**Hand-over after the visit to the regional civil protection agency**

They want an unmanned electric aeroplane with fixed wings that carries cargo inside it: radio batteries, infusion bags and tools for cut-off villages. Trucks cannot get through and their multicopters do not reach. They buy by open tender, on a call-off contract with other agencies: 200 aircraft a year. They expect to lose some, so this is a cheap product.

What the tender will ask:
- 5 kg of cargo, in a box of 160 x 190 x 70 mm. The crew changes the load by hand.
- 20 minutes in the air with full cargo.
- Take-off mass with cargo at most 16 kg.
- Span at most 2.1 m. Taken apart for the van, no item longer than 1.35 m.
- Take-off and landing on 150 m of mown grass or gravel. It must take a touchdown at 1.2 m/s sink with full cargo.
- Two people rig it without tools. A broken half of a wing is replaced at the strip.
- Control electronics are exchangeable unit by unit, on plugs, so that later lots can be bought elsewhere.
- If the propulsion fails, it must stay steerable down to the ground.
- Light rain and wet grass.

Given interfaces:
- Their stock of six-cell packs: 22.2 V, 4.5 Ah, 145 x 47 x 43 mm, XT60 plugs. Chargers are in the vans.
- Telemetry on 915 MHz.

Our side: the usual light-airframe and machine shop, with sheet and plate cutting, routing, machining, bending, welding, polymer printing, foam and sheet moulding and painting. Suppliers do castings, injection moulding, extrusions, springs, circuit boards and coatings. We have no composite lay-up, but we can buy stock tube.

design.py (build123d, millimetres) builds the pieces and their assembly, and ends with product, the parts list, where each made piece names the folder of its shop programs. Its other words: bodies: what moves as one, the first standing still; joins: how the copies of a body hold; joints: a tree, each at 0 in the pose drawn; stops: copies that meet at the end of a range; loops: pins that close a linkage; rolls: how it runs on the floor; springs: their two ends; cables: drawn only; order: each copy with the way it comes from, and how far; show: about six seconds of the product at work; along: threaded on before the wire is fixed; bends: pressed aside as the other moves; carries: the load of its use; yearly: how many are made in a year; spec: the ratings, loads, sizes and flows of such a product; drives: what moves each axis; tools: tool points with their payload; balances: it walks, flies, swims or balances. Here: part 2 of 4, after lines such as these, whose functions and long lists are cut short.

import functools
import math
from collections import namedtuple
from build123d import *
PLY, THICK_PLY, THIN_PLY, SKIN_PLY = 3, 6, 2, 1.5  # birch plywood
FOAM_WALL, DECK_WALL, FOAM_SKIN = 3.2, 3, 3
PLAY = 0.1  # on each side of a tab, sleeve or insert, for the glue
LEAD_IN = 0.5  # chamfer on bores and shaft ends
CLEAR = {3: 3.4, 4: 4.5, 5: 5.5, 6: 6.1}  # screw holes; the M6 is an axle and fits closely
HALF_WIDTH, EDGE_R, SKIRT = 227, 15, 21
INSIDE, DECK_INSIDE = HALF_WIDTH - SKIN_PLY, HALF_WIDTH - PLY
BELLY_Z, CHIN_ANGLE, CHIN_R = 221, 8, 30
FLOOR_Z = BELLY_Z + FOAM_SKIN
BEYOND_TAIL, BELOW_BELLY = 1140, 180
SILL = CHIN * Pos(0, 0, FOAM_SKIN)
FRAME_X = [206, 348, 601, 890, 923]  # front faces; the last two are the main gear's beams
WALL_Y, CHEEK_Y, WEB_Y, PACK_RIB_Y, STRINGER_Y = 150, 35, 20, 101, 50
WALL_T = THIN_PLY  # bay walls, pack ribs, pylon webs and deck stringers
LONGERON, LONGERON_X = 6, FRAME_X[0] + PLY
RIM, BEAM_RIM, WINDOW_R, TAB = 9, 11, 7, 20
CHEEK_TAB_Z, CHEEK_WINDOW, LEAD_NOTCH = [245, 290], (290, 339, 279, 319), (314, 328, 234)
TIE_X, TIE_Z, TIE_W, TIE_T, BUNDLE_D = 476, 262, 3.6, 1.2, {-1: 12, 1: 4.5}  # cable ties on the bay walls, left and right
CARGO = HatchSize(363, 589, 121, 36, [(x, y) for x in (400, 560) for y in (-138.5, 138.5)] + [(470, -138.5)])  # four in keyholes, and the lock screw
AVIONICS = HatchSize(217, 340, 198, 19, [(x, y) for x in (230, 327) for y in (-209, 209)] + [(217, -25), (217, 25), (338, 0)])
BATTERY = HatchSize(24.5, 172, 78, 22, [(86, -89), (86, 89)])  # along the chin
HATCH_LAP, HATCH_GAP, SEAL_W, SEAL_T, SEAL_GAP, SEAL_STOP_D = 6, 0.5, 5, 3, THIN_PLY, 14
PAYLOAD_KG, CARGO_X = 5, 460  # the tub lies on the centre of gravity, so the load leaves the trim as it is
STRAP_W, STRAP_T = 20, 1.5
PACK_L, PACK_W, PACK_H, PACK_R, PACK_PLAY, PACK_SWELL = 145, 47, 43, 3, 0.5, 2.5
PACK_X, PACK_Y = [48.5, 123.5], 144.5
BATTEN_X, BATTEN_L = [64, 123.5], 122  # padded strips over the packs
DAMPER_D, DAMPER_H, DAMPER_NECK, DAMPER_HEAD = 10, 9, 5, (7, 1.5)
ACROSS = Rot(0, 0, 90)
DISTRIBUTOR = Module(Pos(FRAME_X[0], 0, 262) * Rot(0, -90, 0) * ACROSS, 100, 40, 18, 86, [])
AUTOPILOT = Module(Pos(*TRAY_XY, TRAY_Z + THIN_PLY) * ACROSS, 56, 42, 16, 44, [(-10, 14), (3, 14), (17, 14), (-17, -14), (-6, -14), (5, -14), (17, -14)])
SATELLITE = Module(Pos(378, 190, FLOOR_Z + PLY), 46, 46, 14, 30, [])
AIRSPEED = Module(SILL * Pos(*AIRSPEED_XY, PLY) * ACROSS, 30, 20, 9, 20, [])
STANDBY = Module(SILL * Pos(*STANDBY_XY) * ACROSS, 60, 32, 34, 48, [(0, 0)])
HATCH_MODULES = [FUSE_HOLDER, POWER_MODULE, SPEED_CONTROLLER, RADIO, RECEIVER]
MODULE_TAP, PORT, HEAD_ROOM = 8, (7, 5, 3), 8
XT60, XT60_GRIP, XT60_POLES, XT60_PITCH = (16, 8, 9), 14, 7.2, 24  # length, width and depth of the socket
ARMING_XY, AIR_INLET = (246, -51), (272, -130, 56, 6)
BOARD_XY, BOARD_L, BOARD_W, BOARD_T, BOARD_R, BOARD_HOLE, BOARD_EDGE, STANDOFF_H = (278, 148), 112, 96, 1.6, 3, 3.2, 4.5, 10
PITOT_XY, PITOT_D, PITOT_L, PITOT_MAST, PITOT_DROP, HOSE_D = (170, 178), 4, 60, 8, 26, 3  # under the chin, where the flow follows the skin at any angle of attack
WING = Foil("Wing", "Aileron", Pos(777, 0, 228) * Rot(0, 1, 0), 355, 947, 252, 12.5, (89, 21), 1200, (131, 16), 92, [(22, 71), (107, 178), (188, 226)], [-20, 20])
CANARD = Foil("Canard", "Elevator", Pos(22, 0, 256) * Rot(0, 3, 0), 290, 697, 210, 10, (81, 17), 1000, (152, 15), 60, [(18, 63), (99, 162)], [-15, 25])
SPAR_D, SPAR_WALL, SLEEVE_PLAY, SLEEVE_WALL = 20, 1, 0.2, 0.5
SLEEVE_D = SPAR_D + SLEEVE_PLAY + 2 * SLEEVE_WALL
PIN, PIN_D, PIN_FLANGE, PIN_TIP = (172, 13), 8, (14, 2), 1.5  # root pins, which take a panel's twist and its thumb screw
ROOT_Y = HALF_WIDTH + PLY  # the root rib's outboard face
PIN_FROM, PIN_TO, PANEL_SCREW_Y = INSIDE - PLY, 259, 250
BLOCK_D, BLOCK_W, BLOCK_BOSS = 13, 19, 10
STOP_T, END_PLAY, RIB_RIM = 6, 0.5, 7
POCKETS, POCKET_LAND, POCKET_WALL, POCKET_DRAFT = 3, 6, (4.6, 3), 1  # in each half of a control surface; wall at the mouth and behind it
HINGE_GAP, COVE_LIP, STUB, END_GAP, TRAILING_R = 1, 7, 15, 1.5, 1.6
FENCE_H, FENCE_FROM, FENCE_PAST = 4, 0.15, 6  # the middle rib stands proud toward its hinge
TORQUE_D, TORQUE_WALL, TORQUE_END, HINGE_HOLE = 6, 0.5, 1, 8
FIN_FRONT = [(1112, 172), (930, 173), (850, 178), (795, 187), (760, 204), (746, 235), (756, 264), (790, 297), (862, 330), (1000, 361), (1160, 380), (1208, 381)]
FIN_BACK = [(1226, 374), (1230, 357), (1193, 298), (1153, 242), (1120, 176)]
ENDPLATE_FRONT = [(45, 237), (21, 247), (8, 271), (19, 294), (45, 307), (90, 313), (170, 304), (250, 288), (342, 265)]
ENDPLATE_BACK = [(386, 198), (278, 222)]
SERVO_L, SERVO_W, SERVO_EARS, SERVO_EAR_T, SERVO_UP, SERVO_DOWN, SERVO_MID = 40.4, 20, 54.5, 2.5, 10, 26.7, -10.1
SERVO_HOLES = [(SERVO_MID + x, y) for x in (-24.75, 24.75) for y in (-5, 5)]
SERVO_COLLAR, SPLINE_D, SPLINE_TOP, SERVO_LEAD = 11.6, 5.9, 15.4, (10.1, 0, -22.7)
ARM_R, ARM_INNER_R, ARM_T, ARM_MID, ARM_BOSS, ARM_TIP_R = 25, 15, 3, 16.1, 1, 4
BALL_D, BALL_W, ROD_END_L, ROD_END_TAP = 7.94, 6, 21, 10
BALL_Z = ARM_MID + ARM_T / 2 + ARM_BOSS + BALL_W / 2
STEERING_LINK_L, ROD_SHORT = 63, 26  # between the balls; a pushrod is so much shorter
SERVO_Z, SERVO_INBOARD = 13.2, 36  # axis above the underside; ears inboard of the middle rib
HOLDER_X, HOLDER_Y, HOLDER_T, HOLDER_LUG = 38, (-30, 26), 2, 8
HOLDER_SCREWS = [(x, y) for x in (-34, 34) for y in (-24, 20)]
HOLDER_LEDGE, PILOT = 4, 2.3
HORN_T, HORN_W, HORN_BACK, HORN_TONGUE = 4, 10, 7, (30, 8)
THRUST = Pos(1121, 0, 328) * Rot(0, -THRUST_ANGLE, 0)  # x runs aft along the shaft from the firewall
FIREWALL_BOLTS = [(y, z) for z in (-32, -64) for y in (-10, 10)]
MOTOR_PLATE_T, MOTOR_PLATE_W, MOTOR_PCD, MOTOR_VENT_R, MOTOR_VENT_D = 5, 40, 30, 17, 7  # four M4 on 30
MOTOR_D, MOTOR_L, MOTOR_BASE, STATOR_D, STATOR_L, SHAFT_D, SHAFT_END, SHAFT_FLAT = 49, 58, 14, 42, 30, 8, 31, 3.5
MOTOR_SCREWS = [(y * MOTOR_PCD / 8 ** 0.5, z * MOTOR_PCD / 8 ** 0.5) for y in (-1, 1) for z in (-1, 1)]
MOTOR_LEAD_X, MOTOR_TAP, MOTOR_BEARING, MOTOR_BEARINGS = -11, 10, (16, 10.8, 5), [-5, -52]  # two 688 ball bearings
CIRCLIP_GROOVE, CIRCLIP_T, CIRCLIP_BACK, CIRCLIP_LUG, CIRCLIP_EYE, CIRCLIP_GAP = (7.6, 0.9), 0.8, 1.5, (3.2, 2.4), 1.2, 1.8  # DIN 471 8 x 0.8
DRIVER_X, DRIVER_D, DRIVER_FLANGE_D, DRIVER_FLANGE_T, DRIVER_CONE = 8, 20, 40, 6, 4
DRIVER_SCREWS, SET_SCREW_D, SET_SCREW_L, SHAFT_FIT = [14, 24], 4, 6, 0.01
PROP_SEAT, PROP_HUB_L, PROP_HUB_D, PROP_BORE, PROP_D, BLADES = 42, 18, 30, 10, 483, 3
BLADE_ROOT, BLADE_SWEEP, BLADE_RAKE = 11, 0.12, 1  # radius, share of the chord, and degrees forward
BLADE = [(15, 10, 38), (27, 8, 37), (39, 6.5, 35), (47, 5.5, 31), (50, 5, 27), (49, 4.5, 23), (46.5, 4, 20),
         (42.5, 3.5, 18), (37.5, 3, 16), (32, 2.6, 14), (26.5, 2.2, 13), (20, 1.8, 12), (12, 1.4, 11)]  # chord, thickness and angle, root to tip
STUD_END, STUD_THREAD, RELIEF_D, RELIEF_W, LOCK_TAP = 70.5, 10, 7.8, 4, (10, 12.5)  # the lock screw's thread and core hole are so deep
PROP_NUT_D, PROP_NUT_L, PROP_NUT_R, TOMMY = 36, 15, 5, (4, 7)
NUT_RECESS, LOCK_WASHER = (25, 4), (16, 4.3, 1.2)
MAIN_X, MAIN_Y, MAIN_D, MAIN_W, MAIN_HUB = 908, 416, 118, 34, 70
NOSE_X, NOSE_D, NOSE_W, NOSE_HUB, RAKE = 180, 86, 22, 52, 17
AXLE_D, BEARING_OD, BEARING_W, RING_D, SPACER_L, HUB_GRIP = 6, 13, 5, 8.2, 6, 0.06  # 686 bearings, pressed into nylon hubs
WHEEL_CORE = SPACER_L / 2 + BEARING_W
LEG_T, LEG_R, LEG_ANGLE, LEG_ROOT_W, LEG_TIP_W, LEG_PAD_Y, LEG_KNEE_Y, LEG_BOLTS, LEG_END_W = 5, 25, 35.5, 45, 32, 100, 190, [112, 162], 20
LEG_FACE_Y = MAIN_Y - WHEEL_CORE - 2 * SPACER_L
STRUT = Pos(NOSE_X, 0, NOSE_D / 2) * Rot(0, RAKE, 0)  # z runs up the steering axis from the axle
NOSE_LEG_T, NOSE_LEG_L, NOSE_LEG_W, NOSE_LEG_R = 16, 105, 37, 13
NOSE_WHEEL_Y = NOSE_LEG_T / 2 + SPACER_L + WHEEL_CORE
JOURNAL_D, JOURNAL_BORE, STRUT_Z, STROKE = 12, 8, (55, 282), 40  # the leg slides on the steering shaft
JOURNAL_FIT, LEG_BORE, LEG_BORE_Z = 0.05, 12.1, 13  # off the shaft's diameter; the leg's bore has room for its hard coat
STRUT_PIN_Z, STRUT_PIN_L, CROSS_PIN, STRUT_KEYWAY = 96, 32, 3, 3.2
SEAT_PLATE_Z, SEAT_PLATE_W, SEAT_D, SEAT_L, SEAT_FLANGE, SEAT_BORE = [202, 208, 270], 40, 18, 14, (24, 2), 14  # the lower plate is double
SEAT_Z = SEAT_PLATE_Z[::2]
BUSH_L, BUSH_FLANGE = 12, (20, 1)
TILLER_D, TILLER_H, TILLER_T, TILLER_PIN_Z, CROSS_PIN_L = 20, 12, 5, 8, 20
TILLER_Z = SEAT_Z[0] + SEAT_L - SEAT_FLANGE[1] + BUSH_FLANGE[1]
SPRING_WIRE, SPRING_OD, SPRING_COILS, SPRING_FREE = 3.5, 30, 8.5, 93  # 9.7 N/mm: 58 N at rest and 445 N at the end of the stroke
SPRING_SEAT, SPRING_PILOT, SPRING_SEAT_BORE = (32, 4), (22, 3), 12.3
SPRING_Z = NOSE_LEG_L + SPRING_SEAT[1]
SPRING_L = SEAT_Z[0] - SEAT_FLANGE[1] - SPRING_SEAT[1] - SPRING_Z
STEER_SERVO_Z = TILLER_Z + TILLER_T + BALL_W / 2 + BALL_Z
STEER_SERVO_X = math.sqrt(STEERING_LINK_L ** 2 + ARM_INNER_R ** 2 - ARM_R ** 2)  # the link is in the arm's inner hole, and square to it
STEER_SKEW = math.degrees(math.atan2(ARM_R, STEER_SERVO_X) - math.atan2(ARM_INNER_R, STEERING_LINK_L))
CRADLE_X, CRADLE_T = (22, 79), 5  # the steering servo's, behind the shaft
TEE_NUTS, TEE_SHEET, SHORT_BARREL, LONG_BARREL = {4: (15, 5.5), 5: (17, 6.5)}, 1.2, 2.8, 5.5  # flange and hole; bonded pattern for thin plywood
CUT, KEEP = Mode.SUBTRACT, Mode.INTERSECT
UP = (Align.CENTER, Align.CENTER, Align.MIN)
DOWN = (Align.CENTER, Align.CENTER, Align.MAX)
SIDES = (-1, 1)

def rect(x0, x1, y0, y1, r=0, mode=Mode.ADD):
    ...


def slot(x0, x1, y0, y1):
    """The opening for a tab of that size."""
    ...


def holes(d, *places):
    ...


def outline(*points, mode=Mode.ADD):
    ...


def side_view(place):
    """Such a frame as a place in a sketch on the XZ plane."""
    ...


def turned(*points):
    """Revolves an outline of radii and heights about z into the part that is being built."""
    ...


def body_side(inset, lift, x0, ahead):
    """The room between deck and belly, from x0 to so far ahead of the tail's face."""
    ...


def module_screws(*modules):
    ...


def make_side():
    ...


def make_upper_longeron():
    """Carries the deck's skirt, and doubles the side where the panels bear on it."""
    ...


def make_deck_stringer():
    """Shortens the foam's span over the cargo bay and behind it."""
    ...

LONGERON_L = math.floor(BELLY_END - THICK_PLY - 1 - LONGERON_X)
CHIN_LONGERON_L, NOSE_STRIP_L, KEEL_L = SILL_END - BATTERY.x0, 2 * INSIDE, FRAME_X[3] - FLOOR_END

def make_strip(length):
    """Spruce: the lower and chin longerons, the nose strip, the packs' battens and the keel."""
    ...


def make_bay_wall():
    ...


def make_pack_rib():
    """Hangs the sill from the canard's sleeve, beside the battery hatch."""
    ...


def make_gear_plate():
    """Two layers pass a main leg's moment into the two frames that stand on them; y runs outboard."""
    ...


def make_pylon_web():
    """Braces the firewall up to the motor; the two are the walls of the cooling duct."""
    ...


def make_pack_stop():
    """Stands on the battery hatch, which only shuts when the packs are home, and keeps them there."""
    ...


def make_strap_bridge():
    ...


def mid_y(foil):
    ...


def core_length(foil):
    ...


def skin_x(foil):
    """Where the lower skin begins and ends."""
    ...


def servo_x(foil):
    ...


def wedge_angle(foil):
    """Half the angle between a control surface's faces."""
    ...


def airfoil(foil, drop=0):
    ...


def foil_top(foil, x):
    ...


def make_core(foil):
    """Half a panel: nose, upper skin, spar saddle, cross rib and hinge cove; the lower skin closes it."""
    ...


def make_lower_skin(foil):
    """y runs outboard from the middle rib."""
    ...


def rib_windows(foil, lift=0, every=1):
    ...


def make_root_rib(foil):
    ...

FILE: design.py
def make_middle_rib(foil):
    """Joins the two cores, rises as a low fence and ends in the knuckle of the middle hinge."""
    start, end, skin0 = FENCE_FROM * foil.chord, foil.hinge + FENCE_PAST, skin_x(foil)[0]
    fence = [(x, foil_top(foil, x) + FENCE_H * share) for x, share in [(start + (end - start) * k / 5, min(1.1 * k / 3 - 0.1, 1)) for k in range(6)]]
    with BuildPart() as rib:
        with BuildSketch(Plane.XZ):
            add(airfoil(foil))
            rect(foil.hinge, foil.chord + 1, -1, 50, mode=CUT)
            with BuildLine():
                Spline(*fence)
                Polyline(fence[-1], (end, foil.nose_r), (start, foil.nose_r), fence[0])
            make_face()
            with Locations((foil.hinge, foil.nose_r)):
                Circle(foil.nose_r - FOAM_SKIN)
            rect(skin0, end, -1, FOAM_SKIN, mode=CUT)
            rib_windows(foil, FOAM_SKIN)
            holes(SLEEVE_D + 2 * PLAY, foil.spar)
            holes(HINGE_HOLE + PLAY, (foil.hinge, foil.nose_r))
        extrude(amount=PLY / 2, both=True)
    return rib.part


def make_tip_rib(foil):
    with BuildPart() as rib:
        with BuildSketch(Plane.XZ):
            add(airfoil(foil))
            holes(SLEEVE_D + 2 * PLAY, foil.spar)
            rib_windows(foil)
            holes(HINGE_HOLE + PLAY, (foil.hinge, foil.nose_r))
        extrude(amount=PLY / 2, both=True)
    return rib.part


def wedge(foil):
    """A control surface's section about its hinge; it is symmetric, so one piece serves left and right."""
    angle = math.radians(wedge_angle(foil))
    reach = (foil.nose_r - TRAILING_R) / math.sin(angle)
    touch = lambda x, r, side: (x + r * math.sin(angle), side * r * math.cos(angle))
    with BuildSketch() as sketch:
        with BuildLine():
            ThreePointArc(touch(0, foil.nose_r, 1), (-foil.nose_r, 0), touch(0, foil.nose_r, -1))
            ThreePointArc(touch(reach, TRAILING_R, 1), (reach + TRAILING_R, 0), touch(reach, TRAILING_R, -1))
            for side in SIDES:
                Line(touch(0, foil.nose_r, side), touch(reach, TRAILING_R, side))
        make_face()
    return sketch.sketch


HORN_Y = ARM_MID - SERVO_INBOARD


def surface_cores(foil):
    """What is hollowed from a control surface's nose: tube groove, notch for the middle rib, the horn's seat, and pockets."""
    mouth, reach = foil.nose_r - POCKET_WALL[0], core_length(foil) - END_GAP
    taper, draft = (math.tan(math.radians(a)) for a in (wedge_angle(foil), POCKET_DRAFT))
    depth, knee = (foil.nose_r - POCKET_WALL[1] - 1) / taper, (POCKET_WALL[0] - POCKET_WALL[1]) / (taper - draft)
    flank = [(-20, mouth), (0, mouth), (knee, mouth - knee * draft), (depth, 1)]
    with BuildPart() as cores:
        with BuildSketch(Plane.XZ):
            Circle(TORQUE_D / 2 + PLAY)
            rect(-20, 0, -TORQUE_D / 2 - PLAY, TORQUE_D / 2 + PLAY)
        extrude(amount=core_length(foil) + 10, both=True)
        with BuildSketch():
            rect(-20, foil.nose_r + FENCE_PAST + 1, -PLY / 2 - END_GAP, PLY / 2 + END_GAP)
            rect(-20, HORN_BACK, HORN_Y - HORN_T / 2 - PLAY, HORN_Y + HORN_T / 2 + PLAY)
        extrude(amount=20, both=True)
        with BuildSketch():
            rect(0, HORN_TONGUE[0] + 0.5, HORN_Y - HORN_T / 2 - PLAY, HORN_Y + HORN_T / 2 + PLAY)
        extrude(amount=HORN_TONGUE[1] / 2 + PLAY, both=True)
        for start, end in ((STUB - reach, HORN_Y), (END_GAP, reach)):
            pitch = (end - start - POCKET_LAND) / POCKETS
            for k in range(POCKETS):
                with BuildSketch(Plane.XZ.offset(-start - POCKET_LAND - k * pitch)):
                    outline(*[(x, -z) for x, z in flank], *flank[::-1])
                extrude(amount=POCKET_LAND - pitch)
    return cores.part


def make_surface(foil):
    """Aileron or elevator; y runs outboard from the middle rib."""
    reach = core_length(foil) + PLY / 2
    with BuildPart() as surface:
        with BuildSketch(Plane.XZ.offset(END_GAP - reach)):
            add(wedge(foil))
        extrude(amount=2 * reach - STUB - 2 * END_GAP)
        add(surface_cores(foil), mode=CUT)
    return surface.part


def make_stub(foil):
    """The fixed trailing edge between the root rib and the control surface."""
    with BuildPart() as stub:
        with BuildSketch(Plane.XZ):
            add(wedge(foil))
            Circle(6.5, mode=CUT)
            rect(-20, 0, -6.5, 6.5, mode=CUT)
        extrude(amount=STUB / 2, both=True)
    return stub.part


def make_horn(foil):
    with BuildPart() as horn:
        with BuildSketch(Plane.XZ):
            Circle(foil.nose_r)
            rect(HORN_BACK, 20, -20, 20, mode=CUT)
            rect(0, HORN_TONGUE[0], -HORN_TONGUE[1] / 2, HORN_TONGUE[1] / 2)
            with PolarLocations(ARM_R / 2, 1, wedge_angle(foil) - 90):
                SlotCenterToCenter(ARM_R, HORN_W)
        extrude(amount=HORN_T / 2, both=True)
        with BuildSketch(Plane.XZ):
            with PolarLocations(ARM_R, 1, wedge_angle(foil) - 90):
                Circle(ARM_TIP_R - 0.5)
        extrude(amount=ARM_T / 2 + ARM_BOSS, both=True)
        with BuildSketch(Plane.XZ):
            Circle(TORQUE_D / 2 + PLAY)
            with PolarLocations(ARM_R, 1, wedge_angle(foil) - 90):
                Circle(1.6)
        extrude(amount=ARM_T, both=True, mode=CUT)
    return horn.part


def make_tube(d, wall, length):
    """Spars, sleeves and torque tubes, centred on the y axis."""
    with BuildPart() as tube:
        with BuildSketch(Plane.XZ):
            Circle(d / 2)
            Circle(d / 2 - wall, mode=CUT)
        extrude(amount=length / 2, both=True)
    return tube.part


def make_sleeve(length):
    return make_tube(SLEEVE_D, SLEEVE_WALL, length)


def make_spar(foil):
    """Its ends are sanded to a lead-in."""
    with BuildPart() as spar:
        add(make_tube(SPAR_D, SPAR_WALL, foil.spar_l))
        chamfer(spar.edges().filter_by(GeomType.CIRCLE).group_by(SortBy.RADIUS)[-1], LEAD_IN)
    return spar.part


def make_root_pin():
    """Bonded through the side from within, with its panel on and the thumb screw in, which clocks it; z runs outboard from the flange."""
    r, length, (flange_d, flange_t) = PIN_D / 2, PIN_TO - PIN_FROM, PIN_FLANGE
    with BuildPart() as pin:
        turned((0, -flange_t), (flange_d / 2, -flange_t), (flange_d / 2, 0), (r, 0), (r, length - PIN_TIP), (r - PIN_TIP, length), (0, length))
        with Locations(Pos(0, 0, PANEL_SCREW_Y - PIN_FROM) * Rot(90, 0, 0)):
            Cylinder(2, 2 * PIN_D, mode=CUT)
    return pin.part


def make_pin_block():
    """Glued behind the root rib, it takes the root pin; the thumb screw goes up through its boss. y runs outboard from the rib."""
    screw, length = PANEL_SCREW_Y - ROOT_Y, PIN_TO + 1 - ROOT_Y
    with BuildPart() as block:
        with BuildSketch(Plane.XZ):
            rect(-BLOCK_W / 2, BLOCK_W / 2, FOAM_SKIN + 0.5, PIN[1] + BLOCK_D / 2 + 1, 2)
        extrude(amount=-HOLDER_T)
        with BuildSketch(Plane.XZ):
            with Locations((0, PIN[1])):
                Circle(BLOCK_D / 2)
        extrude(amount=-length)
        with Locations((0, screw)):
            Cylinder(BLOCK_BOSS / 2, PIN[1], align=UP)
            Cylinder(CLEAR[4] / 2, PIN[1], align=UP, mode=CUT)
        with BuildSketch(Plane.XZ):
            with Locations((0, PIN[1])):
                Circle(PIN_D / 2 + 2 * PLAY)
        extrude(amount=-length, mode=CUT)
    return block.part


def make_torque_tube(foil):
    return make_tube(TORQUE_D, TORQUE_WALL, foil.tip - HALF_WIDTH - 2 * TORQUE_END)


def make_spar_stop():
    """Glued into a panel's sleeve, it keeps the spar centred."""
    with BuildPart() as stop:
        with BuildSketch(Plane.XZ):
            Circle(SPAR_D / 2)
        extrude(amount=STOP_T / 2, both=True)
    return stop.part


def make_fin():
    with BuildPart() as fin:
        with BuildSketch(Plane.XZ):
            with BuildLine():
                Spline(*FIN_FRONT)
                Spline(FIN_FRONT[-1], *FIN_BACK)
                RadiusArc(FIN_BACK[-1], FIN_FRONT[0], 8)
            make_face()
        extrude(amount=SKIN_PLY / 2, both=True)
    return fin.part


def make_endplate():
    with BuildPart() as plate:
        with BuildSketch(Plane.XZ) as shape:
            with BuildLine():
                Spline(*ENDPLATE_FRONT)
                Polyline(ENDPLATE_FRONT[-1], *ENDPLATE_BACK, ENDPLATE_FRONT[0])
            make_face()
            fillet(shape.vertices().sort_by(Axis.X)[1], 120)
            fillet(shape.vertices().sort_by(Axis.X)[-1], 2)
        extrude(amount=SKIN_PLY / 2, both=True)
    return plate.part


def make_servo_holder():
    """The bay's cover, which carries the servo on two lugs; y runs outboard from the ears."""
    with BuildPart() as holder:
        with BuildSketch(Plane.XY.offset(FOAM_SKIN - HOLDER_T)):
            rect(-HOLDER_X, HOLDER_X, *HOLDER_Y, 3)
            rect(-22, 22, ARM_MID - 3, ARM_MID + 3.5, 2, CUT)
            holes(CLEAR[3], *HOLDER_SCREWS)
        extrude(amount=HOLDER_T)
        with BuildSketch(Plane.XY.offset(FOAM_SKIN)):
            for side in SIDES:
                rect(side * (SERVO_L / 2 + 0.3), side * (SERVO_EARS / 2 + 1.5), -HOLDER_LUG, 0)
        extrude(amount=SERVO_Z + SERVO_W / 2 - 1 - FOAM_SKIN)
        with BuildSketch(Plane.XZ):
            with Locations(*[(x - SERVO_MID, SERVO_Z + z) for x, z in SERVO_HOLES]):
                Circle(PILOT / 2)
        extrude(amount=HOLDER_LUG, mode=CUT)
    return holder.part


def make_servo_frame():
    """Glued on the inside of the lower skin, round the bay."""
    with BuildPart() as frame:
        with BuildSketch():
            rect(-HOLDER_X - HOLDER_LEDGE, HOLDER_X + HOLDER_LEDGE, HOLDER_Y[0] - HOLDER_LEDGE, HOLDER_Y[1] + HOLDER_LEDGE, 4)
            rect(-SERVO_EARS / 2 - 2.5, SERVO_EARS / 2 + 2.5, -SERVO_DOWN - 1, BALL_Z, 1, CUT)
        extrude(amount=HOLDER_T)
        with Locations(*HOLDER_SCREWS):
            Cylinder(3.5, 8.5, align=UP)
            Cylinder(PILOT / 2, 20, mode=CUT)
    return frame.part


# ======== Propeller drive, in the thrust line's frame

def make_motor_plate():
    """No wider than the motor's base: cooling air leaves through the vents and through the open ring between it and the pylon."""
    (_, upper), (_, lower) = FIREWALL_BOLTS[1:3]
    with BuildPart() as plate:
        with BuildSketch(Plane.YZ):
            Circle(MOTOR_D / 2 - 1)
            rect(-MOTOR_PLATE_W / 2, MOTOR_PLATE_W / 2, lower - 8, 0, 8)
            holes(MOTOR_BEARING[0], (0, 0))
            holes(CLEAR[4], *MOTOR_SCREWS, *FIREWALL_BOLTS)
            holes(MOTOR_VENT_D, (0, -MOTOR_VENT_R))
            with PolarLocations(MOTOR_VENT_R + MOTOR_VENT_D, 3, angular_range=270):
                SlotCenterToCenter(2 * MOTOR_VENT_D, MOTOR_VENT_D, mode=CUT)
            rect(-12, 12, lower + 8, upper - 8, 5, CUT)
        extrude(amount=MOTOR_PLATE_T)
    return plate.part


def driver_profiles():
    """Radius and height along the motor's side, from the hub's end to the flange's rim, and along the propeller's side, from the stud's tip to the rim."""
    hub, rim, stud, back, relief = DRIVER_D / 2, DRIVER_FLANGE_D / 2, PROP_BORE / 2, PROP_SEAT - DRIVER_FLANGE_T, STUD_END - STUD_THREAD
    return ([(hub - LEAD_IN, DRIVER_X), (hub, DRIVER_X + LEAD_IN), (hub, back - DRIVER_CONE), (hub + DRIVER_CONE, back), (rim - 1, back), (rim, back + 1)],
            [(stud - 1, STUD_END), (stud, STUD_END - 1), (stud, relief), (RELIEF_D / 2, relief), (RELIEF_D / 2, relief - RELIEF_W), (stud, relief - RELIEF_W), (stud, PROP_SEAT), (rim, PROP_SEAT)])


def make_propeller_driver():
    """Along z, which is the thrust line. The stud has a left-hand M10 thread, so that the drive tightens the nut, and a right-hand M4 for the screw that locks it against the brake."""
    motor_side, propeller_side = driver_profiles()
    with BuildPart() as driver:
        turned((0, SHAFT_END), (SHAFT_D / 2, SHAFT_END), (SHAFT_D / 2, DRIVER_X + LEAD_IN), (SHAFT_D / 2 + LEAD_IN, DRIVER_X), *motor_side, *propeller_side[::-1], (0, STUD_END))
        with Locations(*[Pos(0, 0, z) * Rot(-90, 0, 0) for z in DRIVER_SCREWS]):
            Cylinder(SET_SCREW_D / 2, DRIVER_D, align=UP, mode=CUT)
        with Locations((0, 0, STUD_END)):
            Hole(2, LOCK_TAP[0])
            Hole(1.65, LOCK_TAP[1])
    return driver.part


def make_propeller_nut():
    with BuildPart() as nut:
        Cylinder(PROP_NUT_D / 2, PROP_NUT_L, align=UP)
        fillet(nut.edges().sort_by(Axis.Z)[-1], PROP_NUT_R)
        chamfer(nut.edges().sort_by(Axis.Z)[0], LEAD_IN)
        with Locations((0, 0, PROP_NUT_L)):
            CounterBoreHole(PROP_BORE / 2, NUT_RECESS[0] / 2, NUT_RECESS[1])
        with Locations(*[Rot(0, 0, a) * Pos(PROP_NUT_D / 2, 0, PROP_NUT_R) * Rot(0, 90, 0) for a in (0, 180)]):  # for a pin spanner
            Cylinder(TOMMY[0] / 2, 2 * TOMMY[1], mode=CUT)
    return nut.part


def make_propeller():
    sections = []
    for k, (chord, thick, angle) in enumerate(BLADE):
        radius = BLADE_ROOT + (PROP_D / 2 - BLADE_ROOT) * k / (len(BLADE) - 1)
        with BuildSketch(Plane(Pos(-radius * math.tan(math.radians(BLADE_RAKE)), 0, radius) * Rot(0, 0, angle - 90) * Pos(-BLADE_SWEEP * chord, 0))) as section:
            with BuildLine():
                ThreePointArc((chord / 2, 0), (0, 0.4 * thick), (-chord / 2, 0))
                ThreePointArc((-chord / 2, 0), (0, -0.6 * thick), (chord / 2, 0))
            make_face()
        sections.append(section.sketch)
    with BuildPart() as blade:
        loft(sections)
    with BuildPart() as propeller:
        Cylinder(PROP_HUB_D / 2, PROP_HUB_L, rotation=(0, 90, 0))
        with Locations(*[Rot(360 / BLADES * k, 0, 0) for k in range(BLADES)]):
            add(blade.part)
        Cylinder(PROP_BORE / 2 + 0.02, PROP_HUB_L, rotation=(0, 90, 0), mode=CUT)
    return propeller.part


def make_motor_base():
    """Outrunner 4230, named for its stator: the mounting face lies on z = 0, and the shaft passes aft through it."""
    with BuildPart() as base:
        Cylinder(MOTOR_D / 2 - 1, MOTOR_BASE, align=DOWN)
        Cylinder(10, -MOTOR_BEARINGS[1], align=DOWN)
        Cylinder(MOTOR_BEARING[0] / 2 - 1, 2 * MOTOR_L, mode=CUT)
        with Locations(*[(0, 0, z) for z in MOTOR_BEARINGS]):
            Cylinder(MOTOR_BEARING[0] / 2, MOTOR_BEARING[2], align=UP, mode=CUT)
        with Locations(*MOTOR_SCREWS):
            Cylinder(2, MOTOR_TAP, align=DOWN, mode=CUT)
        with PolarLocations(MOTOR_VENT_R, 4):
            Cylinder(MOTOR_VENT_D / 2, MOTOR_BASE, align=DOWN, mode=CUT)
    return base.part


def make_motor_stator():
    middle = -MOTOR_BASE - 4 - STATOR_L / 2
    with BuildPart() as stator:
        with Locations((0, 0, middle)):
            Cylinder(STATOR_D / 2, STATOR_L)
            Cylinder(STATOR_D / 2 - 2, STATOR_L + 7)
            Cylinder(10, MOTOR_L, mode=CUT)
            with PolarLocations(STATOR_D / 2 - 3, 12):
                Box(9, 1.5, MOTOR_L, mode=CUT)
    return stator.part


def make_motor_rotor():
    mouth, floor, shaft = -MOTOR_BASE - 1, -MOTOR_L + 4, (SHAFT_D - SHAFT_FIT) / 2
    with BuildPart() as rotor:
        turned((0, -MOTOR_L), (MOTOR_D / 2 - 2, -MOTOR_L), (MOTOR_D / 2, -MOTOR_L + 2), (MOTOR_D / 2, mouth), (STATOR_D / 2 + 0.4, mouth), (STATOR_D / 2 + 0.4, floor), (5, floor),
               (5, MOTOR_BEARINGS[1]), (shaft, MOTOR_BEARINGS[1]), (shaft, SHAFT_END - 0.6), (shaft - 0.6, SHAFT_END), (0, SHAFT_END))
        with Locations((0, 0, -MOTOR_L)), PolarLocations(14, 6):
            Cylinder(4.5, 4, align=UP, mode=CUT)
        with Locations((0, SHAFT_FLAT, DRIVER_X + 2)):
            Box(SHAFT_D, 2, SHAFT_END, align=(Align.CENTER, Align.MIN, Align.MIN), mode=CUT)
        with BuildSketch():
            Circle(SHAFT_D)
            holes(CIRCLIP_GROOVE[0], (0, 0))
        extrude(amount=CIRCLIP_GROOVE[1], mode=CUT)
    return rotor.part


def make_motor_circlip():
    """Passes the pusher's thrust from the shaft to the aft bearing's inner ring."""
    seat, (lug_h, lug_w) = CIRCLIP_GROOVE[0] / 2, CIRCLIP_LUG
    across = (CIRCLIP_GAP + lug_w) / 2
    with BuildPart() as circlip:
        with BuildSketch():
            with Locations((0, 0.2 * CIRCLIP_BACK)):
                Circle(seat + 0.8 * CIRCLIP_BACK)
            rect(-across - lug_w / 2, across + lug_w / 2, -seat - lug_h, -seat / 2)
            Circle(seat + lug_h, mode=KEEP)
            Circle(seat, mode=CUT)
            rect(-CIRCLIP_GAP / 2, CIRCLIP_GAP / 2, -seat - lug_h, 0, mode=CUT)
            holes(CIRCLIP_EYE, *[(side * across, -seat - lug_h / 2) for side in SIDES])
        extrude(amount=CIRCLIP_T)
    return circlip.part


# ======== Landing gear

LEG_MID_R = LEG_R + LEG_T / 2
LEG_TURNS = (LEG_ANGLE, 90 - LEG_ANGLE)
LEG_SETBACK = [LEG_MID_R * math.tan(math.radians(a / 2)) for a in LEG_TURNS]
LEG_REACH = LEG_FACE_Y - LEG_T / 2 - LEG_KNEE_Y
LEG_PAD = LEG_KNEE_Y - LEG_SETBACK[0] - LEG_PAD_Y
LEG_SLANT = LEG_REACH / math.cos(math.radians(LEG_ANGLE)) - sum(LEG_SETBACK)
LEG_DROP = FLOOR_Z - LEG_T / 2 - LEG_REACH * math.tan(math.radians(LEG_ANGLE)) - LEG_SETBACK[1] - MAIN_D / 2


def make_main_leg():
    """Spring leg. The pad's top lies on z = 0 and y runs outboard from its inner end."""
    knee = Pos(0, LEG_PAD, -LEG_T - LEG_R)
    slant = knee * Rot(-LEG_TURNS[0], 0, 0) * Pos(0, 0, LEG_T + LEG_R)
    ankle = slant * Pos(0, LEG_SLANT, -LEG_T - LEG_R)
    foot = ankle * Rot(-LEG_TURNS[1], 0, 0) * Pos(0, 0, LEG_T + LEG_R)
    with BuildPart() as leg:
        with BuildSketch() as pad:
            edge = [(LEG_END_W / 2, 0), (LEG_ROOT_W / 2, LEG_BOLTS[1] - LEG_PAD_Y), (LEG_ROOT_W / 2, LEG_PAD)]
            outline(*edge, *[(-x, y) for x, y in edge[::-1]])
            fillet(pad.vertices().group_by(Axis.Y)[0], 6)
            holes(CLEAR[5], *[(0, y - LEG_PAD_Y) for y in LEG_BOLTS])
        extrude(amount=-LEG_T)
        for place, width, turn in ((knee, LEG_ROOT_W, LEG_TURNS[0]), (ankle, LEG_TIP_W, LEG_TURNS[1])):
            with BuildSketch(Plane(place * Rot(90, 0, 0))):
                rect(-width / 2, width / 2, LEG_R, LEG_R + LEG_T)
            revolve(axis=Axis(place.position, (-1, 0, 0)), revolution_arc=turn)
        with BuildSketch(Plane(slant)):
            outline((-LEG_ROOT_W / 2, 0), (LEG_ROOT_W / 2, 0), (LEG_TIP_W / 2, LEG_SLANT), (-LEG_TIP_W / 2, LEG_SLANT))
        extrude(amount=-LEG_T)
        with BuildSketch(Plane(foot)):
            with Locations((0, LEG_DROP)):
                Circle(LEG_TIP_W / 2)
            rect(-LEG_TIP_W, LEG_TIP_W, -LEG_TIP_W, LEG_DROP, mode=CUT)
            rect(-LEG_TIP_W / 2, LEG_TIP_W / 2, 0, LEG_DROP)
            holes(CLEAR[6], (0, LEG_DROP))
        extrude(amount=-LEG_T)
    return leg.part


def nose_leg_outline():
    top = (NOSE_LEG_W / 2, NOSE_LEG_L)
    angle = math.atan2(top[1], top[0]) - math.acos(NOSE_LEG_R / math.hypot(*top))
    touch = (NOSE_LEG_R * math.cos(angle), NOSE_LEG_R * math.sin(angle))
    with BuildSketch() as sketch:
        with BuildLine():
            ThreePointArc(touch, (0, -NOSE_LEG_R), (-touch[0], touch[1]))
            Polyline((-touch[0], touch[1]), (-top[0], top[1]), top, touch)
        make_face()
        fillet(sketch.vertices().group_by(Axis.Y)[-1], 6)
    return sketch.sketch


def make_nose_leg():
    """In the strut's frame. It slides on the greased steering shaft, and its cross pin runs in the shaft's slot."""
    with BuildPart() as leg:
        with BuildSketch(Plane.XZ):
            add(nose_leg_outline())
            holes(CLEAR[6], (0, 0))
        extrude(amount=NOSE_LEG_T / 2, both=True)
        with Locations((0, 0, NOSE_LEG_L)):
            CounterSinkHole(LEG_BORE / 2, LEG_BORE / 2 + LEAD_IN, NOSE_LEG_L - LEG_BORE_Z, 90)
        with Locations(Pos(0, 0, STRUT_PIN_Z) * Rot(0, 90, 0)):
            Cylinder(CROSS_PIN / 2, 2 * NOSE_LEG_W, mode=CUT)
    return leg.part


def make_steering_shaft():
    """A ground tube. The slot steers the leg, and its ends are those of the stroke."""
    (foot, top), r, bore = STRUT_Z, (JOURNAL_D - JOURNAL_FIT) / 2, JOURNAL_BORE / 2
    with BuildPart() as shaft:
        turned((bore, foot), (r - LEAD_IN, foot), (r, foot + LEAD_IN), (r, top - LEAD_IN), (r - LEAD_IN, top), (bore, top))
        with BuildSketch(Plane.YZ):
            with Locations((0, STRUT_PIN_Z + STROKE / 2)):
                SlotOverall(STROKE + CROSS_PIN, STRUT_KEYWAY, rotation=90)
            with Locations((0, TILLER_Z + TILLER_PIN_Z)):
                Circle(CROSS_PIN / 2)
        extrude(amount=JOURNAL_D, both=True, mode=CUT)
    return shaft.part


def make_spring_seat():
    """Centres one end of the strut's spring, and is the thrust washer on which the gear steers."""
    with BuildPart() as seat:
        Cylinder(SPRING_SEAT[0] / 2, SPRING_SEAT[1], align=DOWN)
        Cylinder(SPRING_PILOT[0] / 2, SPRING_PILOT[1], align=UP)
        chamfer(seat.edges().sort_by(Axis.Z)[-1], LEAD_IN)
        Hole(SPRING_SEAT_BORE / 2)
    return seat.part


def steering_arm_outline():
    with BuildSketch() as sketch:
        with BuildLine():
            sine = (TILLER_D / 2 - ARM_TIP_R) / ARM_R
            touch = lambda x, r, side: (x + r * sine, side * r * math.sqrt(1 - sine * sine))
            ThreePointArc(touch(0, TILLER_D / 2, 1), (-TILLER_D / 2, 0), touch(0, TILLER_D / 2, -1))
            ThreePointArc(touch(ARM_R, ARM_TIP_R, 1), (ARM_R + ARM_TIP_R, 0), touch(ARM_R, ARM_TIP_R, -1))
            for side in SIDES:
                Line(touch(0, TILLER_D / 2, side), touch(ARM_R, ARM_TIP_R, side))
        make_face()
    return sketch.sketch


def make_steering_arm():
    with BuildPart() as arm:
        extrude(steering_arm_outline(), amount=TILLER_T - ARM_BOSS, dir=(0, 0, 1))
        Cylinder(TILLER_D / 2, TILLER_H, align=UP)
        Hole(JOURNAL_D / 2)
        chamfer([e for e in arm.edges().filter_by(GeomType.CIRCLE) if e.is_closed and e.radius < TILLER_D / 2], LEAD_IN)
        with Locations((ARM_R, 0)):
            Cylinder(ARM_TIP_R, TILLER_T, align=UP)
            Hole(1.5)
        with Locations(Pos(0, 0, TILLER_PIN_Z) * Rot(90, 0, 0)):
            Cylinder(CROSS_PIN / 2, 2 * TILLER_D, mode=CUT)
    return arm.part


def make_shaft_seat():
    """Bonded into its seat plates, flange down; a flanged bush is pressed into it."""
    flange_d, flange_t = SEAT_FLANGE
    with BuildPart() as seat:
        Cylinder(SEAT_D / 2, SEAT_L - flange_t, align=UP)
        chamfer(seat.edges().sort_by(Axis.Z)[-1], LEAD_IN)
        Cylinder(flange_d / 2, flange_t, align=DOWN)
        Hole(SEAT_BORE / 2)
        chamfer(seat.edges().filter_by(GeomType.CIRCLE).group_by(SortBy.RADIUS)[0], LEAD_IN)
    return seat.part


def make_seat_plate():
    with BuildPart() as plate:
        with BuildSketch():
            Rectangle(SEAT_PLATE_W, 2 * CHEEK_Y - PLY)
            Rectangle(TAB + 8, 2 * CHEEK_Y + PLY)
            Circle(SEAT_D / 2 + PLAY, mode=CUT)
            holes(7, (0, -ARM_R), (0, ARM_R))  # for the link's screw and its key
        extrude(amount=THICK_PLY)
    return plate.part


def make_gear_cheek():
    with BuildPart() as cheek:
        with BuildSketch(Plane.XZ):
            add(body_side(DECK_WALL, FOAM_SKIN + PLY, FRAME_X[0] + PLY, 0))
            rect(FRAME_X[1], BEYOND_TAIL, BELOW_BELLY, 400, mode=CUT)
            for z in CHEEK_TAB_Z:
                rect(FRAME_X[0], FRAME_X[1] + PLY, z, z + TAB)
            rect(*CHEEK_WINDOW, WINDOW_R, CUT)
            rect(*LEAD_NOTCH[:2], BELLY_Z, LEAD_NOTCH[2], 3, CUT)  # open below, so that the hatch drops out with its leads
            with Locations(side_view(STRUT)):
                for z in SEAT_PLATE_Z:
                    slot(-TAB / 2 - 4, TAB / 2 + 4, z, z + THICK_PLY)
                slot(sum(CRADLE_X) / 2 - TAB, sum(CRADLE_X) / 2 + TAB, STEER_SERVO_Z, STEER_SERVO_Z + CRADLE_T)
                holes(10, (0, TILLER_Z + TILLER_PIN_Z))  # the cross pin is driven out here, with the link off and the leg turned across
        extrude(amount=PLY / 2, both=True)
    return cheek.part


def make_steering_cradle():
    """In the strut's frame; the servo is screwed in from below."""
    middle = STEER_SERVO_X + SERVO_MID
    with BuildPart() as cradle:
        with BuildSketch():
            rect(*CRADLE_X, PLY / 2 - CHEEK_Y, CHEEK_Y - PLY / 2)
            rect(sum(CRADLE_X) / 2 - TAB, sum(CRADLE_X) / 2 + TAB, -CHEEK_Y - PLY / 2, CHEEK_Y + PLY / 2)
        extrude(amount=CRADLE_T)
        with BuildSketch():
            rect(*CRADLE_X, -SERVO_W / 2 - 4, SERVO_W / 2 + 4)
        extrude(amount=HOLDER_LUG)
        with BuildSketch():
            with Locations((middle, 0)):
                Rectangle(SERVO_L + 0.5, SERVO_W + 0.5)
            rect(middle, middle + SERVO_L / 2 + 2.5, -2.3, 2.3)  # the lead passes here
            with Locations(*[(STEER_SERVO_X + x, y) for x, y in SERVO_HOLES]):
                Circle(PILOT / 2)
        extrude(amount=HOLDER_LUG, mode=CUT)
    return cradle.part


def make_strut_spring():
    with BuildPart() as spring:
        Cylinder(SPRING_OD / 2, SPRING_L, align=UP)
        Hole(SPRING_OD / 2 - SPRING_WIRE)
    return spring.part


def make_axle_spacer():
    with BuildPart() as spacer:
        Cylinder(RING_D / 2, SPACER_L, align=UP)
        Hole(CLEAR[6] / 2)
    return spacer.part


def make_tyre(d, width, hub_d):
    with BuildPart() as tyre:
        with BuildSketch(Plane.XZ) as section:
            rect(hub_d / 2, d / 2, -width / 2, width / 2)
            fillet(section.vertices().group_by(Axis.X)[-1], 0.42 * width)
            fillet(section.vertices().group_by(Axis.X)[0], 2)
        revolve(axis=Axis.Z)
    return tyre.part

def make_hub(width, hub_d):
    """A dished wheel centre with a seat for a 686 bearing in each side."""
    rim, face, seat = hub_d / 2, width / 2 - 2, (BEARING_OD - HUB_GRIP) / 2
    half = [(5.5, SPACER_L / 2), (seat, SPACER_L / 2), (seat, face - LEAD_IN), (seat + LEAD_IN, face), (10, face), (12, face - 4), (rim - 8, face - 4), (rim - 4, face), (rim, face)]
    with BuildPart() as hub:
        turned(*half, *[(r, -z) for r, z in half[::-1]])
    return hub.part


# ======== Bought parts

def make_ring(outer, inner, width):
    with BuildPart() as ring:
        Cylinder(outer / 2, width, align=UP)
        Hole(inner / 2)
    return ring.part


def make_outer_ring(outer, inner, width):
    """A ball bearing's outer ring with its shields."""
    with BuildPart() as ring:
        Cylinder(outer / 2, width, align=UP)
        Hole(inner / 2 + 0.2)
        with Locations((0, 0, 0), (0, 0, width)):
            Cylinder(outer / 2 - 0.6, 0.6, mode=CUT)
    return ring.part


def make_bush(bore, length, flange_d):
    """Its bore is E10 once it is fitted."""
    inside = bore / 2 + 0.025
    with BuildPart() as bush:
        turned((inside, 1), (flange_d / 2, 1), (flange_d / 2, 0), (bore / 2 + 1, 0), (bore / 2 + 1, 1.5 - length), (bore / 2 + 0.7, 1 - length), (inside, 1 - length))
    return bush.part


def shank(d, length):
    turned((0, 0), (d / 2, 0), (d / 2, 0.12 * d - length), (0.38 * d, -length), (0, -length))


def socket(across, top, depth):
    with BuildSketch(Plane.XY.offset(top)) as key:
        RegularPolygon(across / 2, 6, major_radius=False)
    extrude(key.sketch, amount=-depth, mode=CUT)


def make_button_screw(d, length):
    """ISO 7380."""
    head, high, key = {3: (5.7, 1.65, 2), 4: (7.6, 2.2, 2.5), 5: (9.5, 2.75, 3), 6: (10.5, 3.3, 4)}[d]
    with BuildPart() as screw:
        shank(d, length)
        turned((0, 0), (head / 2, 0), (head / 2, 0.15 * high), (0.45 * head, 0.4 * high), (0.35 * head, 0.75 * high), (0.62 * key, high), (0, high))
        socket(key, high, 0.6 * high)
    return screw.part


def make_set_screw():
    """ISO 4026 M4 x 6."""
    with BuildPart() as screw:
        shank(SET_SCREW_D, SET_SCREW_L)
        socket(2, 0, 2)
    return screw.part


def make_tapping_screw():
    with BuildPart() as screw:
        turned((0, 2.4), (1.8, 2.4), (2.75, 1.4), (2.75, 0), (1.45, 0), (1.45, -7.2), (0.3, -9.5), (0, -9.5))
        with Locations((0, 0, 2.4)), PolarLocations(0, 2, angular_range=180):
            Box(3, 0.7, 2.6, mode=CUT)
    return screw.part


def make_thumb_screw(d, length, head, high, knurl):
    with BuildPart() as screw:
        with Locations((0, 0, high)):
            Cylinder(head / 2, knurl, align=DOWN)
            with PolarLocations(head / 2, 24):
                Box(0.6, 0.6, 2 * knurl, rotation=(0, 0, 45), mode=CUT)
        Cylinder(d, high, align=UP)
        shank(d, length)
    return screw.part


def make_nut(d, across, high, collar=0):
    """ISO 4035, or with a collar ISO 10511."""
    with BuildPart() as nut:
        with BuildSketch():
            RegularPolygon(across / 2, 6, major_radius=False)
        extrude(amount=high)
        if collar:
            Cylinder(0.47 * across, high + collar, align=UP)
        Hole(d / 2)
    return nut.part


def make_tee_nut(d, barrel):
    flange, hole = TEE_NUTS[d]
    with BuildPart() as nut:
        Cylinder(flange / 2, TEE_SHEET, align=UP)
        Cylinder(hole / 2 - PLAY, barrel, align=DOWN)
        Hole(d / 2)
    return nut.part


def make_pushrod(link):
    with BuildPart() as rod:
        shank(3, link - ROD_SHORT)
    return rod.part


def make_spring_pin(length):
    with BuildPart() as pin:
        Cylinder(CROSS_PIN / 2, length)
        Hole(CROSS_PIN / 2 - 0.6)
        Box(CROSS_PIN, 0.3, length, align=(Align.MIN, Align.CENTER, Align.CENTER), mode=CUT)
    return pin.part


def make_standoff():
    with BuildPart() as standoff:
        with BuildSketch():
            RegularPolygon(2.75, 6, major_radius=False)
            Circle(1.5, mode=CUT)
        extrude(amount=STANDOFF_H)
    return standoff.part


def make_damper():
    """A hollow silicone ball that is buttoned into a plate at each end."""
    neck, (head, rise) = DAMPER_NECK / 2, DAMPER_HEAD
    half = [(neck - 0.5, -THIN_PLY - rise), (head / 2, -THIN_PLY - 0.3), (head / 2, -THIN_PLY), (neck, -THIN_PLY), (neck, 0), (head / 2 + 0.5, 0), (head / 2, 1.5), (DAMPER_D / 2, DAMPER_H / 2 - 1)]
    with BuildPart() as damper:
        turned((0, half[0][1]), *half, *[(r, DAMPER_H - z) for r, z in half[::-1]], (0, DAMPER_H - half[0][1]))
        Hole(1.5)
    return damper.part


def make_cable_tie(bundle):
    """Drawn shut round a bundle and the wall's land beside it; the head lies inboard."""
    with BuildPart() as tie:
        with BuildSketch(Plane.YZ):
            rect(-WALL_T / 2 - TIE_T, WALL_T / 2 + bundle + TIE_T, -bundle / 2 - TIE_T, bundle / 2 + TIE_T, TIE_T + 0.3)
            rect(-WALL_T / 2, WALL_T / 2 + bundle, -bundle / 2, bundle / 2, mode=CUT)
        extrude(amount=TIE_W / 2, both=True)
        with Locations((0, -WALL_T / 2 - 0.1, 0)):
            Box(6.2, 4.6, 6.4, align=(Align.CENTER, Align.MAX, Align.CENTER))
    return tie.part


def make_servo_case():
    """The ears' underside lies on z = 0, and the output's axis is z."""
    with BuildPart() as case:
        with BuildSketch(Plane.XY.offset(-SERVO_DOWN)):
            with Locations((SERVO_MID, 0)):
                RectangleRounded(SERVO_L, SERVO_W, 1)
        extrude(amount=SERVO_DOWN + SERVO_UP)
        with BuildSketch():
            with Locations((SERVO_MID, 0)):
                RectangleRounded(SERVO_EARS, SERVO_W, 1.6)
            holes(4.4, *SERVO_HOLES)
        extrude(amount=SERVO_EAR_T)
        Cylinder(6.5, SERVO_COLLAR, align=UP)
        with Locations((-8, 0)):
            Cylinder(5, SERVO_COLLAR, align=UP)
        with Locations((0, 0, SERVO_COLLAR)):
            Hole(SPLINE_D / 2 + 0.05, 6)
        with Locations(SERVO_LEAD):
            Box(3, 4.5, 1.9, mode=CUT)
    return case.part


def make_servo_output():
    with BuildPart() as output:
        with Locations((0, 0, SPLINE_TOP)):
            Cylinder(SPLINE_D / 2, SPLINE_TOP - SERVO_COLLAR + 5.9, align=DOWN)
            with PolarLocations(SPLINE_D / 2, 25):
                Box(0.6, 0.3, 3.3, align=DOWN, mode=CUT)
    return output.part


def make_servo_arm():
    """Single arm with its centre screw, tapped M3 at two radii."""
    low, top = ARM_MID - ARM_T / 2, ARM_MID + ARM_T / 2
    with BuildPart() as arm:
        with BuildSketch(Plane.XY.offset(low)):
            with Locations((ARM_R / 2, 0)):
                SlotCenterToCenter(ARM_R, 2 * ARM_TIP_R)
        extrude(amount=ARM_T)
        with Locations((0, 0, top)):
            Cylinder(5, top - SERVO_COLLAR - 0.5, align=DOWN)
            Cylinder(2.7, 1.5, align=UP)
        with Locations((0, 0, SPLINE_TOP)):
            Cylinder(SPLINE_D / 2, 5, align=DOWN, mode=CUT)
        with Locations((ARM_R, 0, top), (ARM_INNER_R, 0, top)):
            Cylinder(ARM_TIP_R - 0.5, ARM_BOSS, align=UP)
            Cylinder(1.5, 10, mode=CUT)
    return arm.part


def make_rod_end():
    """The ball's centre is the origin, its bore runs along z and the shank along x."""
    with BuildPart() as body:
        Cylinder(6, 4.5)
        with Locations(Pos(ROD_END_L, 0, 0) * Rot(0, -90, 0)):
            Cylinder(2.5, ROD_END_L - 5, align=UP)
            Cylinder(3.25, 3, align=UP)
            Cylinder(1.5, ROD_END_TAP, align=UP, mode=CUT)
        Sphere(BALL_D / 2 + 0.03, mode=CUT)
    return body.part


def make_rod_end_ball():
    with BuildPart() as ball:
        Sphere(BALL_D / 2)
        Box(BALL_D + 1, BALL_D + 1, BALL_W, mode=KEEP)
        Hole(1.5)
    return ball.part


def make_module(module, fins=0):
    """A cased electronic unit with two M3 holes in its base."""
    with BuildPart() as case:
        with BuildSketch():
            RectangleRounded(module.l, module.w, 3)
        extrude(amount=module.h)
        chamfer(case.edges().group_by(Axis.Z)[-1], 1)
        with GridLocations(module.pitch, 0, 2, 1):
            Cylinder(1.5, MODULE_TAP, align=UP, mode=CUT)
        for x, y in module.ports:
            with Locations((x, y, module.h)):
                Box(*PORT, align=DOWN, mode=CUT)
        if fins:
            with Locations((0, 0, module.h)), GridLocations(0, (module.w - 6) / fins, 1, fins):
                Box(module.l + 1, 2.5, 12, mode=CUT)
    return case.part


def make_satellite_receiver():
    with BuildPart() as puck:
        Cylinder(SATELLITE.l / 2, SATELLITE.h, align=UP)
        fillet(puck.edges().sort_by(Axis.Z)[-1], 5)
        with GridLocations(SATELLITE.pitch, 0, 2, 1):
            Cylinder(1.5, MODULE_TAP, align=UP, mode=CUT)
    return puck.part


def make_battery():
    with BuildPart() as pack:
        Box(PACK_W, PACK_L, PACK_H, align=UP)
        fillet(pack.edges().filter_by(Axis.Y), PACK_R)
    return pack.part


def make_pack_pad():
    """The seal's sponge strip, stuck under each batten and on each chin longeron; the packs press into it."""
    with BuildPart() as pad:
        Box(BATTEN_L, SEAL_T, SEAL_W)
    return pad.part


def make_pitot_probe():
    """The mast stands on z, with both hose stubs on top; the tube points to -x."""
    with BuildPart() as probe:
        with Locations((0, 0, PLY + 2)):
            Cylinder(PITOT_MAST / 2, PLY + 2 + PITOT_DROP + PITOT_D, align=DOWN)
            with GridLocations(HOSE_D + 1, 0, 2, 1):
                Cylinder(1, 5, align=UP)
        with Locations(Pos(0, 0, -PITOT_DROP) * Rot(0, -90, 0)):
            Cylinder(PITOT_D / 2, PITOT_L, align=UP)
        fillet(probe.edges().sort_by(Axis.X)[0], PITOT_D / 4)
        with Locations(Pos(-PITOT_L, 0, -PITOT_DROP) * Rot(0, 90, 0)):
            Cylinder(0.6, PITOT_L / 2, align=UP, mode=CUT)
    return probe.part


def make_strap(x0, x1, z0, z1):
    with BuildPart() as strap:
        with BuildSketch(Plane.XZ):
            rect(x0 - STRAP_T, x1 + STRAP_T, z0 - STRAP_T, z1 + STRAP_T, 1.8)
            rect(x0, x1, z0, z1, 0.3, CUT)
        extrude(amount=STRAP_W / 2, both=True)
    return strap.part


def socket_mouth(length, width, behind):
    with BuildPart() as room:
        with BuildSketch(Plane.XY.offset(-PLY)) as mouth:
            Rectangle(length - 2, width - 2)
            chamfer(mouth.vertices().group_by(Axis.X)[-1], 0.25 * width)
        extrude(amount=PLY + behind - 2)
    return room.part


def make_socket(length, width, behind):
    """A keyed panel socket: the flange seats on z = 0, the solder ends lie above it, and the plug comes from below."""
    with BuildPart() as body:
        Box(length + 4, width + 4, 1.5, align=UP)
        Box(length, width, behind, align=UP)
        Box(length, width, PLY, align=DOWN)
        add(socket_mouth(length, width, behind), mode=CUT)
    return body.part


DISTRIBUTOR_SOCKETS = [Pos((k - 1.5) * XT60_PITCH, 8, DISTRIBUTOR.h - PLY) * Rot(180, 0, 0) for k in range(4)]


def make_battery_distributor():
    with BuildPart() as case:
        add(make_module(DISTRIBUTOR))
        with Locations(*DISTRIBUTOR_SOCKETS):
            add(socket_mouth(*XT60), mode=CUT)
    return case.part


def make_plug(length, width, behind, grip):
    """The plug for that socket, in the socket's place."""
    with BuildPart() as body:
        with BuildSketch(Plane.XY.offset(-PLY)) as nose:
            Rectangle(length - 2.1, width - 2.1)
            chamfer(nose.vertices().group_by(Axis.X)[-1], 0.25 * width)
        extrude(amount=PLY + behind - 2.5)
        with Locations((0, 0, -PLY)):
            Box(length, width, grip, align=DOWN)
    return body.part


# ======== Places

PANELS = [(foil, side) for foil in (WING, CANARD) for side in SIDES]
FLIP = Rot(180, 0, 0)
SHAFT = THRUST * Rot(0, 90, 0)  # z runs aft along the thrust line
PROP_POSE = 1
LOCK = SHAFT * Pos(0, 0, PROP_SEAT + PROP_HUB_L + PROP_NUT_L - NUT_RECESS[1])


def along_y(side):
    """Turns z toward that side."""
    return Rot(-90 * side, 0, 0)


def on_panel(foil, side, x=0, y=0, z=0):
    return foil.place * Pos(x, side * y, z)


def on_rib(foil, side, spot, y, facing=1):
    """A spot of the section on a rib's face; z looks outboard, or inboard."""
    return on_panel(foil, side, spot[0], y, spot[1]) * along_y(side * facing)


def on_hinge(foil, side, y):
    return on_panel(foil, side, foil.hinge, y, foil.nose_r) * Rot(0, wedge_angle(foil), 0)


def handed(side):
    """Turns a piece that is drawn for the right side over for the left."""
    return Rot(90 - 90 * side, 0, 0)


def turned_to(side):
    """Turns a piece that is drawn for the right side round for the left."""
    return Rot(0, 0, 90 - 90 * side)


def both(foil, y, x=0, z=0):
    return [on_panel(foil, side, x, y, z) for side in SIDES]


def core_places(foil):
    return [on_panel(foil, side, y=mid_y(foil) + k * (core_length(foil) + PLY) / 2) for side in SIDES for k in (-1, 1)]


def servo_bay(foil, side):
    return on_panel(foil, side, servo_x(foil) + SERVO_MID, mid_y(foil) - SERVO_INBOARD) * turned_to(side)


def link_turn(foil):
    return math.degrees(math.asin((SERVO_Z - foil.nose_r) / foil.link))


BAYS = [servo_bay(*panel) for panel in PANELS]
SERVOS = [on_rib(foil, side, (servo_x(foil), SERVO_Z), mid_y(foil) - SERVO_INBOARD) for foil, side in PANELS] + [STRUT * Pos(STEER_SERVO_X, 0, STEER_SERVO_Z) * FLIP]
ARMS = [servo * Rot(0, 0, turn) for servo, turn in zip(SERVOS, [90 * side for _, side in PANELS] + [90 - STEER_SKEW])]
LINKS = [arm * Pos(ARM_R, 0, BALL_Z) * Rot(0, 0, side * (link_turn(foil) - 90)) for arm, (foil, side) in zip(ARMS, PANELS)] + [ARMS[4] * Pos(ARM_INNER_R, 0, BALL_Z) * Rot(0, 0, 90)]
LINK_ENDS = [link * end for link, length in zip(LINKS, [foil.link for foil, _ in PANELS] + [STEERING_LINK_L]) for end in (Pos(), Pos(length, 0, 0) * Rot(0, 0, 180))]
HINGE_BUSHES = [on_rib(foil, side, (foil.hinge, foil.nose_r), y, facing) for foil, side in PANELS for y, facing in ((ROOT_Y, 1), (mid_y(foil) + PLY / 2, 1), (foil.tip - PLY, -1))]
ROOT_SOCKETS = [on_rib(foil, side, foil.plug, ROOT_Y) for foil, side in PANELS]
PACKS = [(x, side) for x in PACK_X for side in SIDES]
PACK_SOCKETS = [DISTRIBUTOR.place * DISTRIBUTOR_SOCKETS[k] for k in (1, 2, 0, 3)]
ARMING_SOCKET = Pos(*ARMING_XY, FLOOR_Z)
ON_SILL = SILL * Pos(0, 0, PLY)
BATTENS = [ON_SILL * Pos(x, side * (PACK_Y + (PACK_L - BATTEN_L) / 2), PACK_H + PACK_SWELL) * ACROSS for x in BATTEN_X for side in SIDES]
PACK_PADS = [ON_SILL * Pos(sum(PACK_X) / 2, side * (INSIDE - LONGERON - SEAL_T / 2), LONGERON / 2) for side in SIDES] + [place * Pos(0, 0, -SEAL_T / 2) * Rot(90, 0, 0) for place in BATTENS]
PITOT = SILL * Pos(*PITOT_XY)
MODULE_SCREWS = [place * Pos(0, 0, -ply) for ply, modules in ((PLY, [SATELLITE, AIRSPEED]), (THIN_PLY, [AUTOPILOT, *HATCH_MODULES]), (PLY, [DISTRIBUTOR]), (THIN_PLY, [STANDBY])) for place in module_screws(*modules)]
FLOOR = Pos(0, 0, FLOOR_Z)
CARGO_SCREWS, AVIONICS_SCREWS, BATTERY_SCREWS = ([place * Pos(*p) for p in hatch.screws] for place, hatch in ((FLOOR, CARGO), (FLOOR, AVIONICS), (SILL, BATTERY)))
CARGO_AT = (CARGO_X, 0, FLOOR_Z - SEAL_GAP + PLAY)
GEAR_BOLTS = [Pos(MAIN_X, side * y, FLOOR_Z) for side in SIDES for y in LEG_BOLTS]
PLATE_BOLTS = [THRUST * Pos(0, y, z) * Rot(0, 90, 0) for y, z in FIREWALL_BOLTS]
TILLER = STRUT * Pos(0, 0, TILLER_Z) * Rot(0, 0, -90)
MAIN_WHEELS = [Pos(MAIN_X, side * MAIN_Y, MAIN_D / 2) * along_y(side) for side in SIDES]
NOSE_WHEELS = [STRUT * Pos(0, side * NOSE_WHEEL_Y) * along_y(side) for side in SIDES]
WHEELS = MAIN_WHEELS + NOSE_WHEELS
WHEEL_BEARINGS = [wheel * Pos(0, 0, z) for wheel in WHEELS for z in (-WHEEL_CORE, SPACER_L / 2)]
SPACERS = [wheel * Pos(0, 0, z) for z in (-SPACER_L / 2, -WHEEL_CORE - SPACER_L) for wheel in WHEELS] + [wheel * Pos(0, 0, -WHEEL_CORE - 2 * SPACER_L) for wheel in MAIN_WHEELS]
STEERING_BUSHES = [STRUT * Pos(0, 0, TILLER_Z - BUSH_FLANGE[1]), STRUT * Pos(0, 0, SEAT_Z[1] - SEAT_FLANGE[1]) * FLIP]
SPRING_SEATS = [STRUT * Pos(0, 0, SPRING_Z), STRUT * Pos(0, 0, SPRING_Z + SPRING_L) * FLIP]

if __name__ == "__main__":
    side_plate, upper_longeron, lower_longeron, bay_wall = make_side(), make_upper_longeron(), make_strip(LONGERON_L), make_bay_wall()
    deck_stringer, chin_longeron, pack_rib, pack_stop, gear_plate = make_deck_stringer(), make_strip(CHIN_LONGERON_L), make_pack_rib(), make_pack_stop(), make_gear_plate()
    pylon_web, gear_cheek, seat_plate, shaft_seat, spring_seat, strap_bridge = make_pylon_web(), make_gear_cheek(), make_seat_plate(), make_shaft_seat(), make_spring_seat(), make_strap_bridge()
    wing_core, wing_skin, wing_root, wing_middle, wing_tip, aileron, wing_stub, aileron_horn, aileron_tube = (
        make_core(WING), make_lower_skin(WING), make_root_rib(WING), make_middle_rib(WING), make_tip_rib(WING),
        make_surface(WING), make_stub(WING), make_horn(WING), make_torque_tube(WING))
    canard_core, canard_skin, canard_root, canard_middle, canard_tip, elevator, canard_stub, elevator_horn, elevator_tube = (
        make_core(CANARD), make_lower_skin(CANARD), make_root_rib(CANARD), make_middle_rib(CANARD), make_tip_rib(CANARD),
        make_surface(CANARD), make_stub(CANARD), make_horn(CANARD), make_torque_tube(CANARD))
    wing_sleeve, canard_sleeve, body_sleeve = make_sleeve(WING.tip - HALF_WIDTH), make_sleeve(CANARD.tip - HALF_WIDTH), make_sleeve(2 * HALF_WIDTH)
    spar_stop, root_pin, pin_block = make_spar_stop(), make_root_pin(), make_pin_block()
    fin, endplate, servo_holder, servo_frame, main_leg, axle_spacer = make_fin(), make_endplate(), make_servo_holder(), make_servo_frame(), make_main_leg(), make_axle_spacer()
    servo_case, servo_output, servo_arm = make_servo_case(), make_servo_output(), make_servo_arm()
    rod_end, rod_end_ball, pushrod, elevator_pushrod = make_rod_end(), make_rod_end_ball(), make_pushrod(WING.link), make_pushrod(CANARD.link)
    main_tyre, main_hub, nose_tyre, nose_hub = make_tyre(MAIN_D, MAIN_W, MAIN_HUB), make_hub(MAIN_W, MAIN_HUB), make_tyre(NOSE_D, NOSE_W, NOSE_HUB), make_hub(NOSE_W, NOSE_HUB)
    inner_ring, outer_ring = make_ring(RING_D, AXLE_D, BEARING_W), make_outer_ring(BEARING_OD, RING_D, BEARING_W)
    motor_inner, motor_outer = make_ring(MOTOR_BEARING[1], SHAFT_D - SHAFT_FIT, MOTOR_BEARING[2]), make_outer_ring(*MOTOR_BEARING)
    hinge_bush, steering_bush = make_bush(TORQUE_D, 4, 12), make_bush(JOURNAL_D, BUSH_L, BUSH_FLANGE[0])
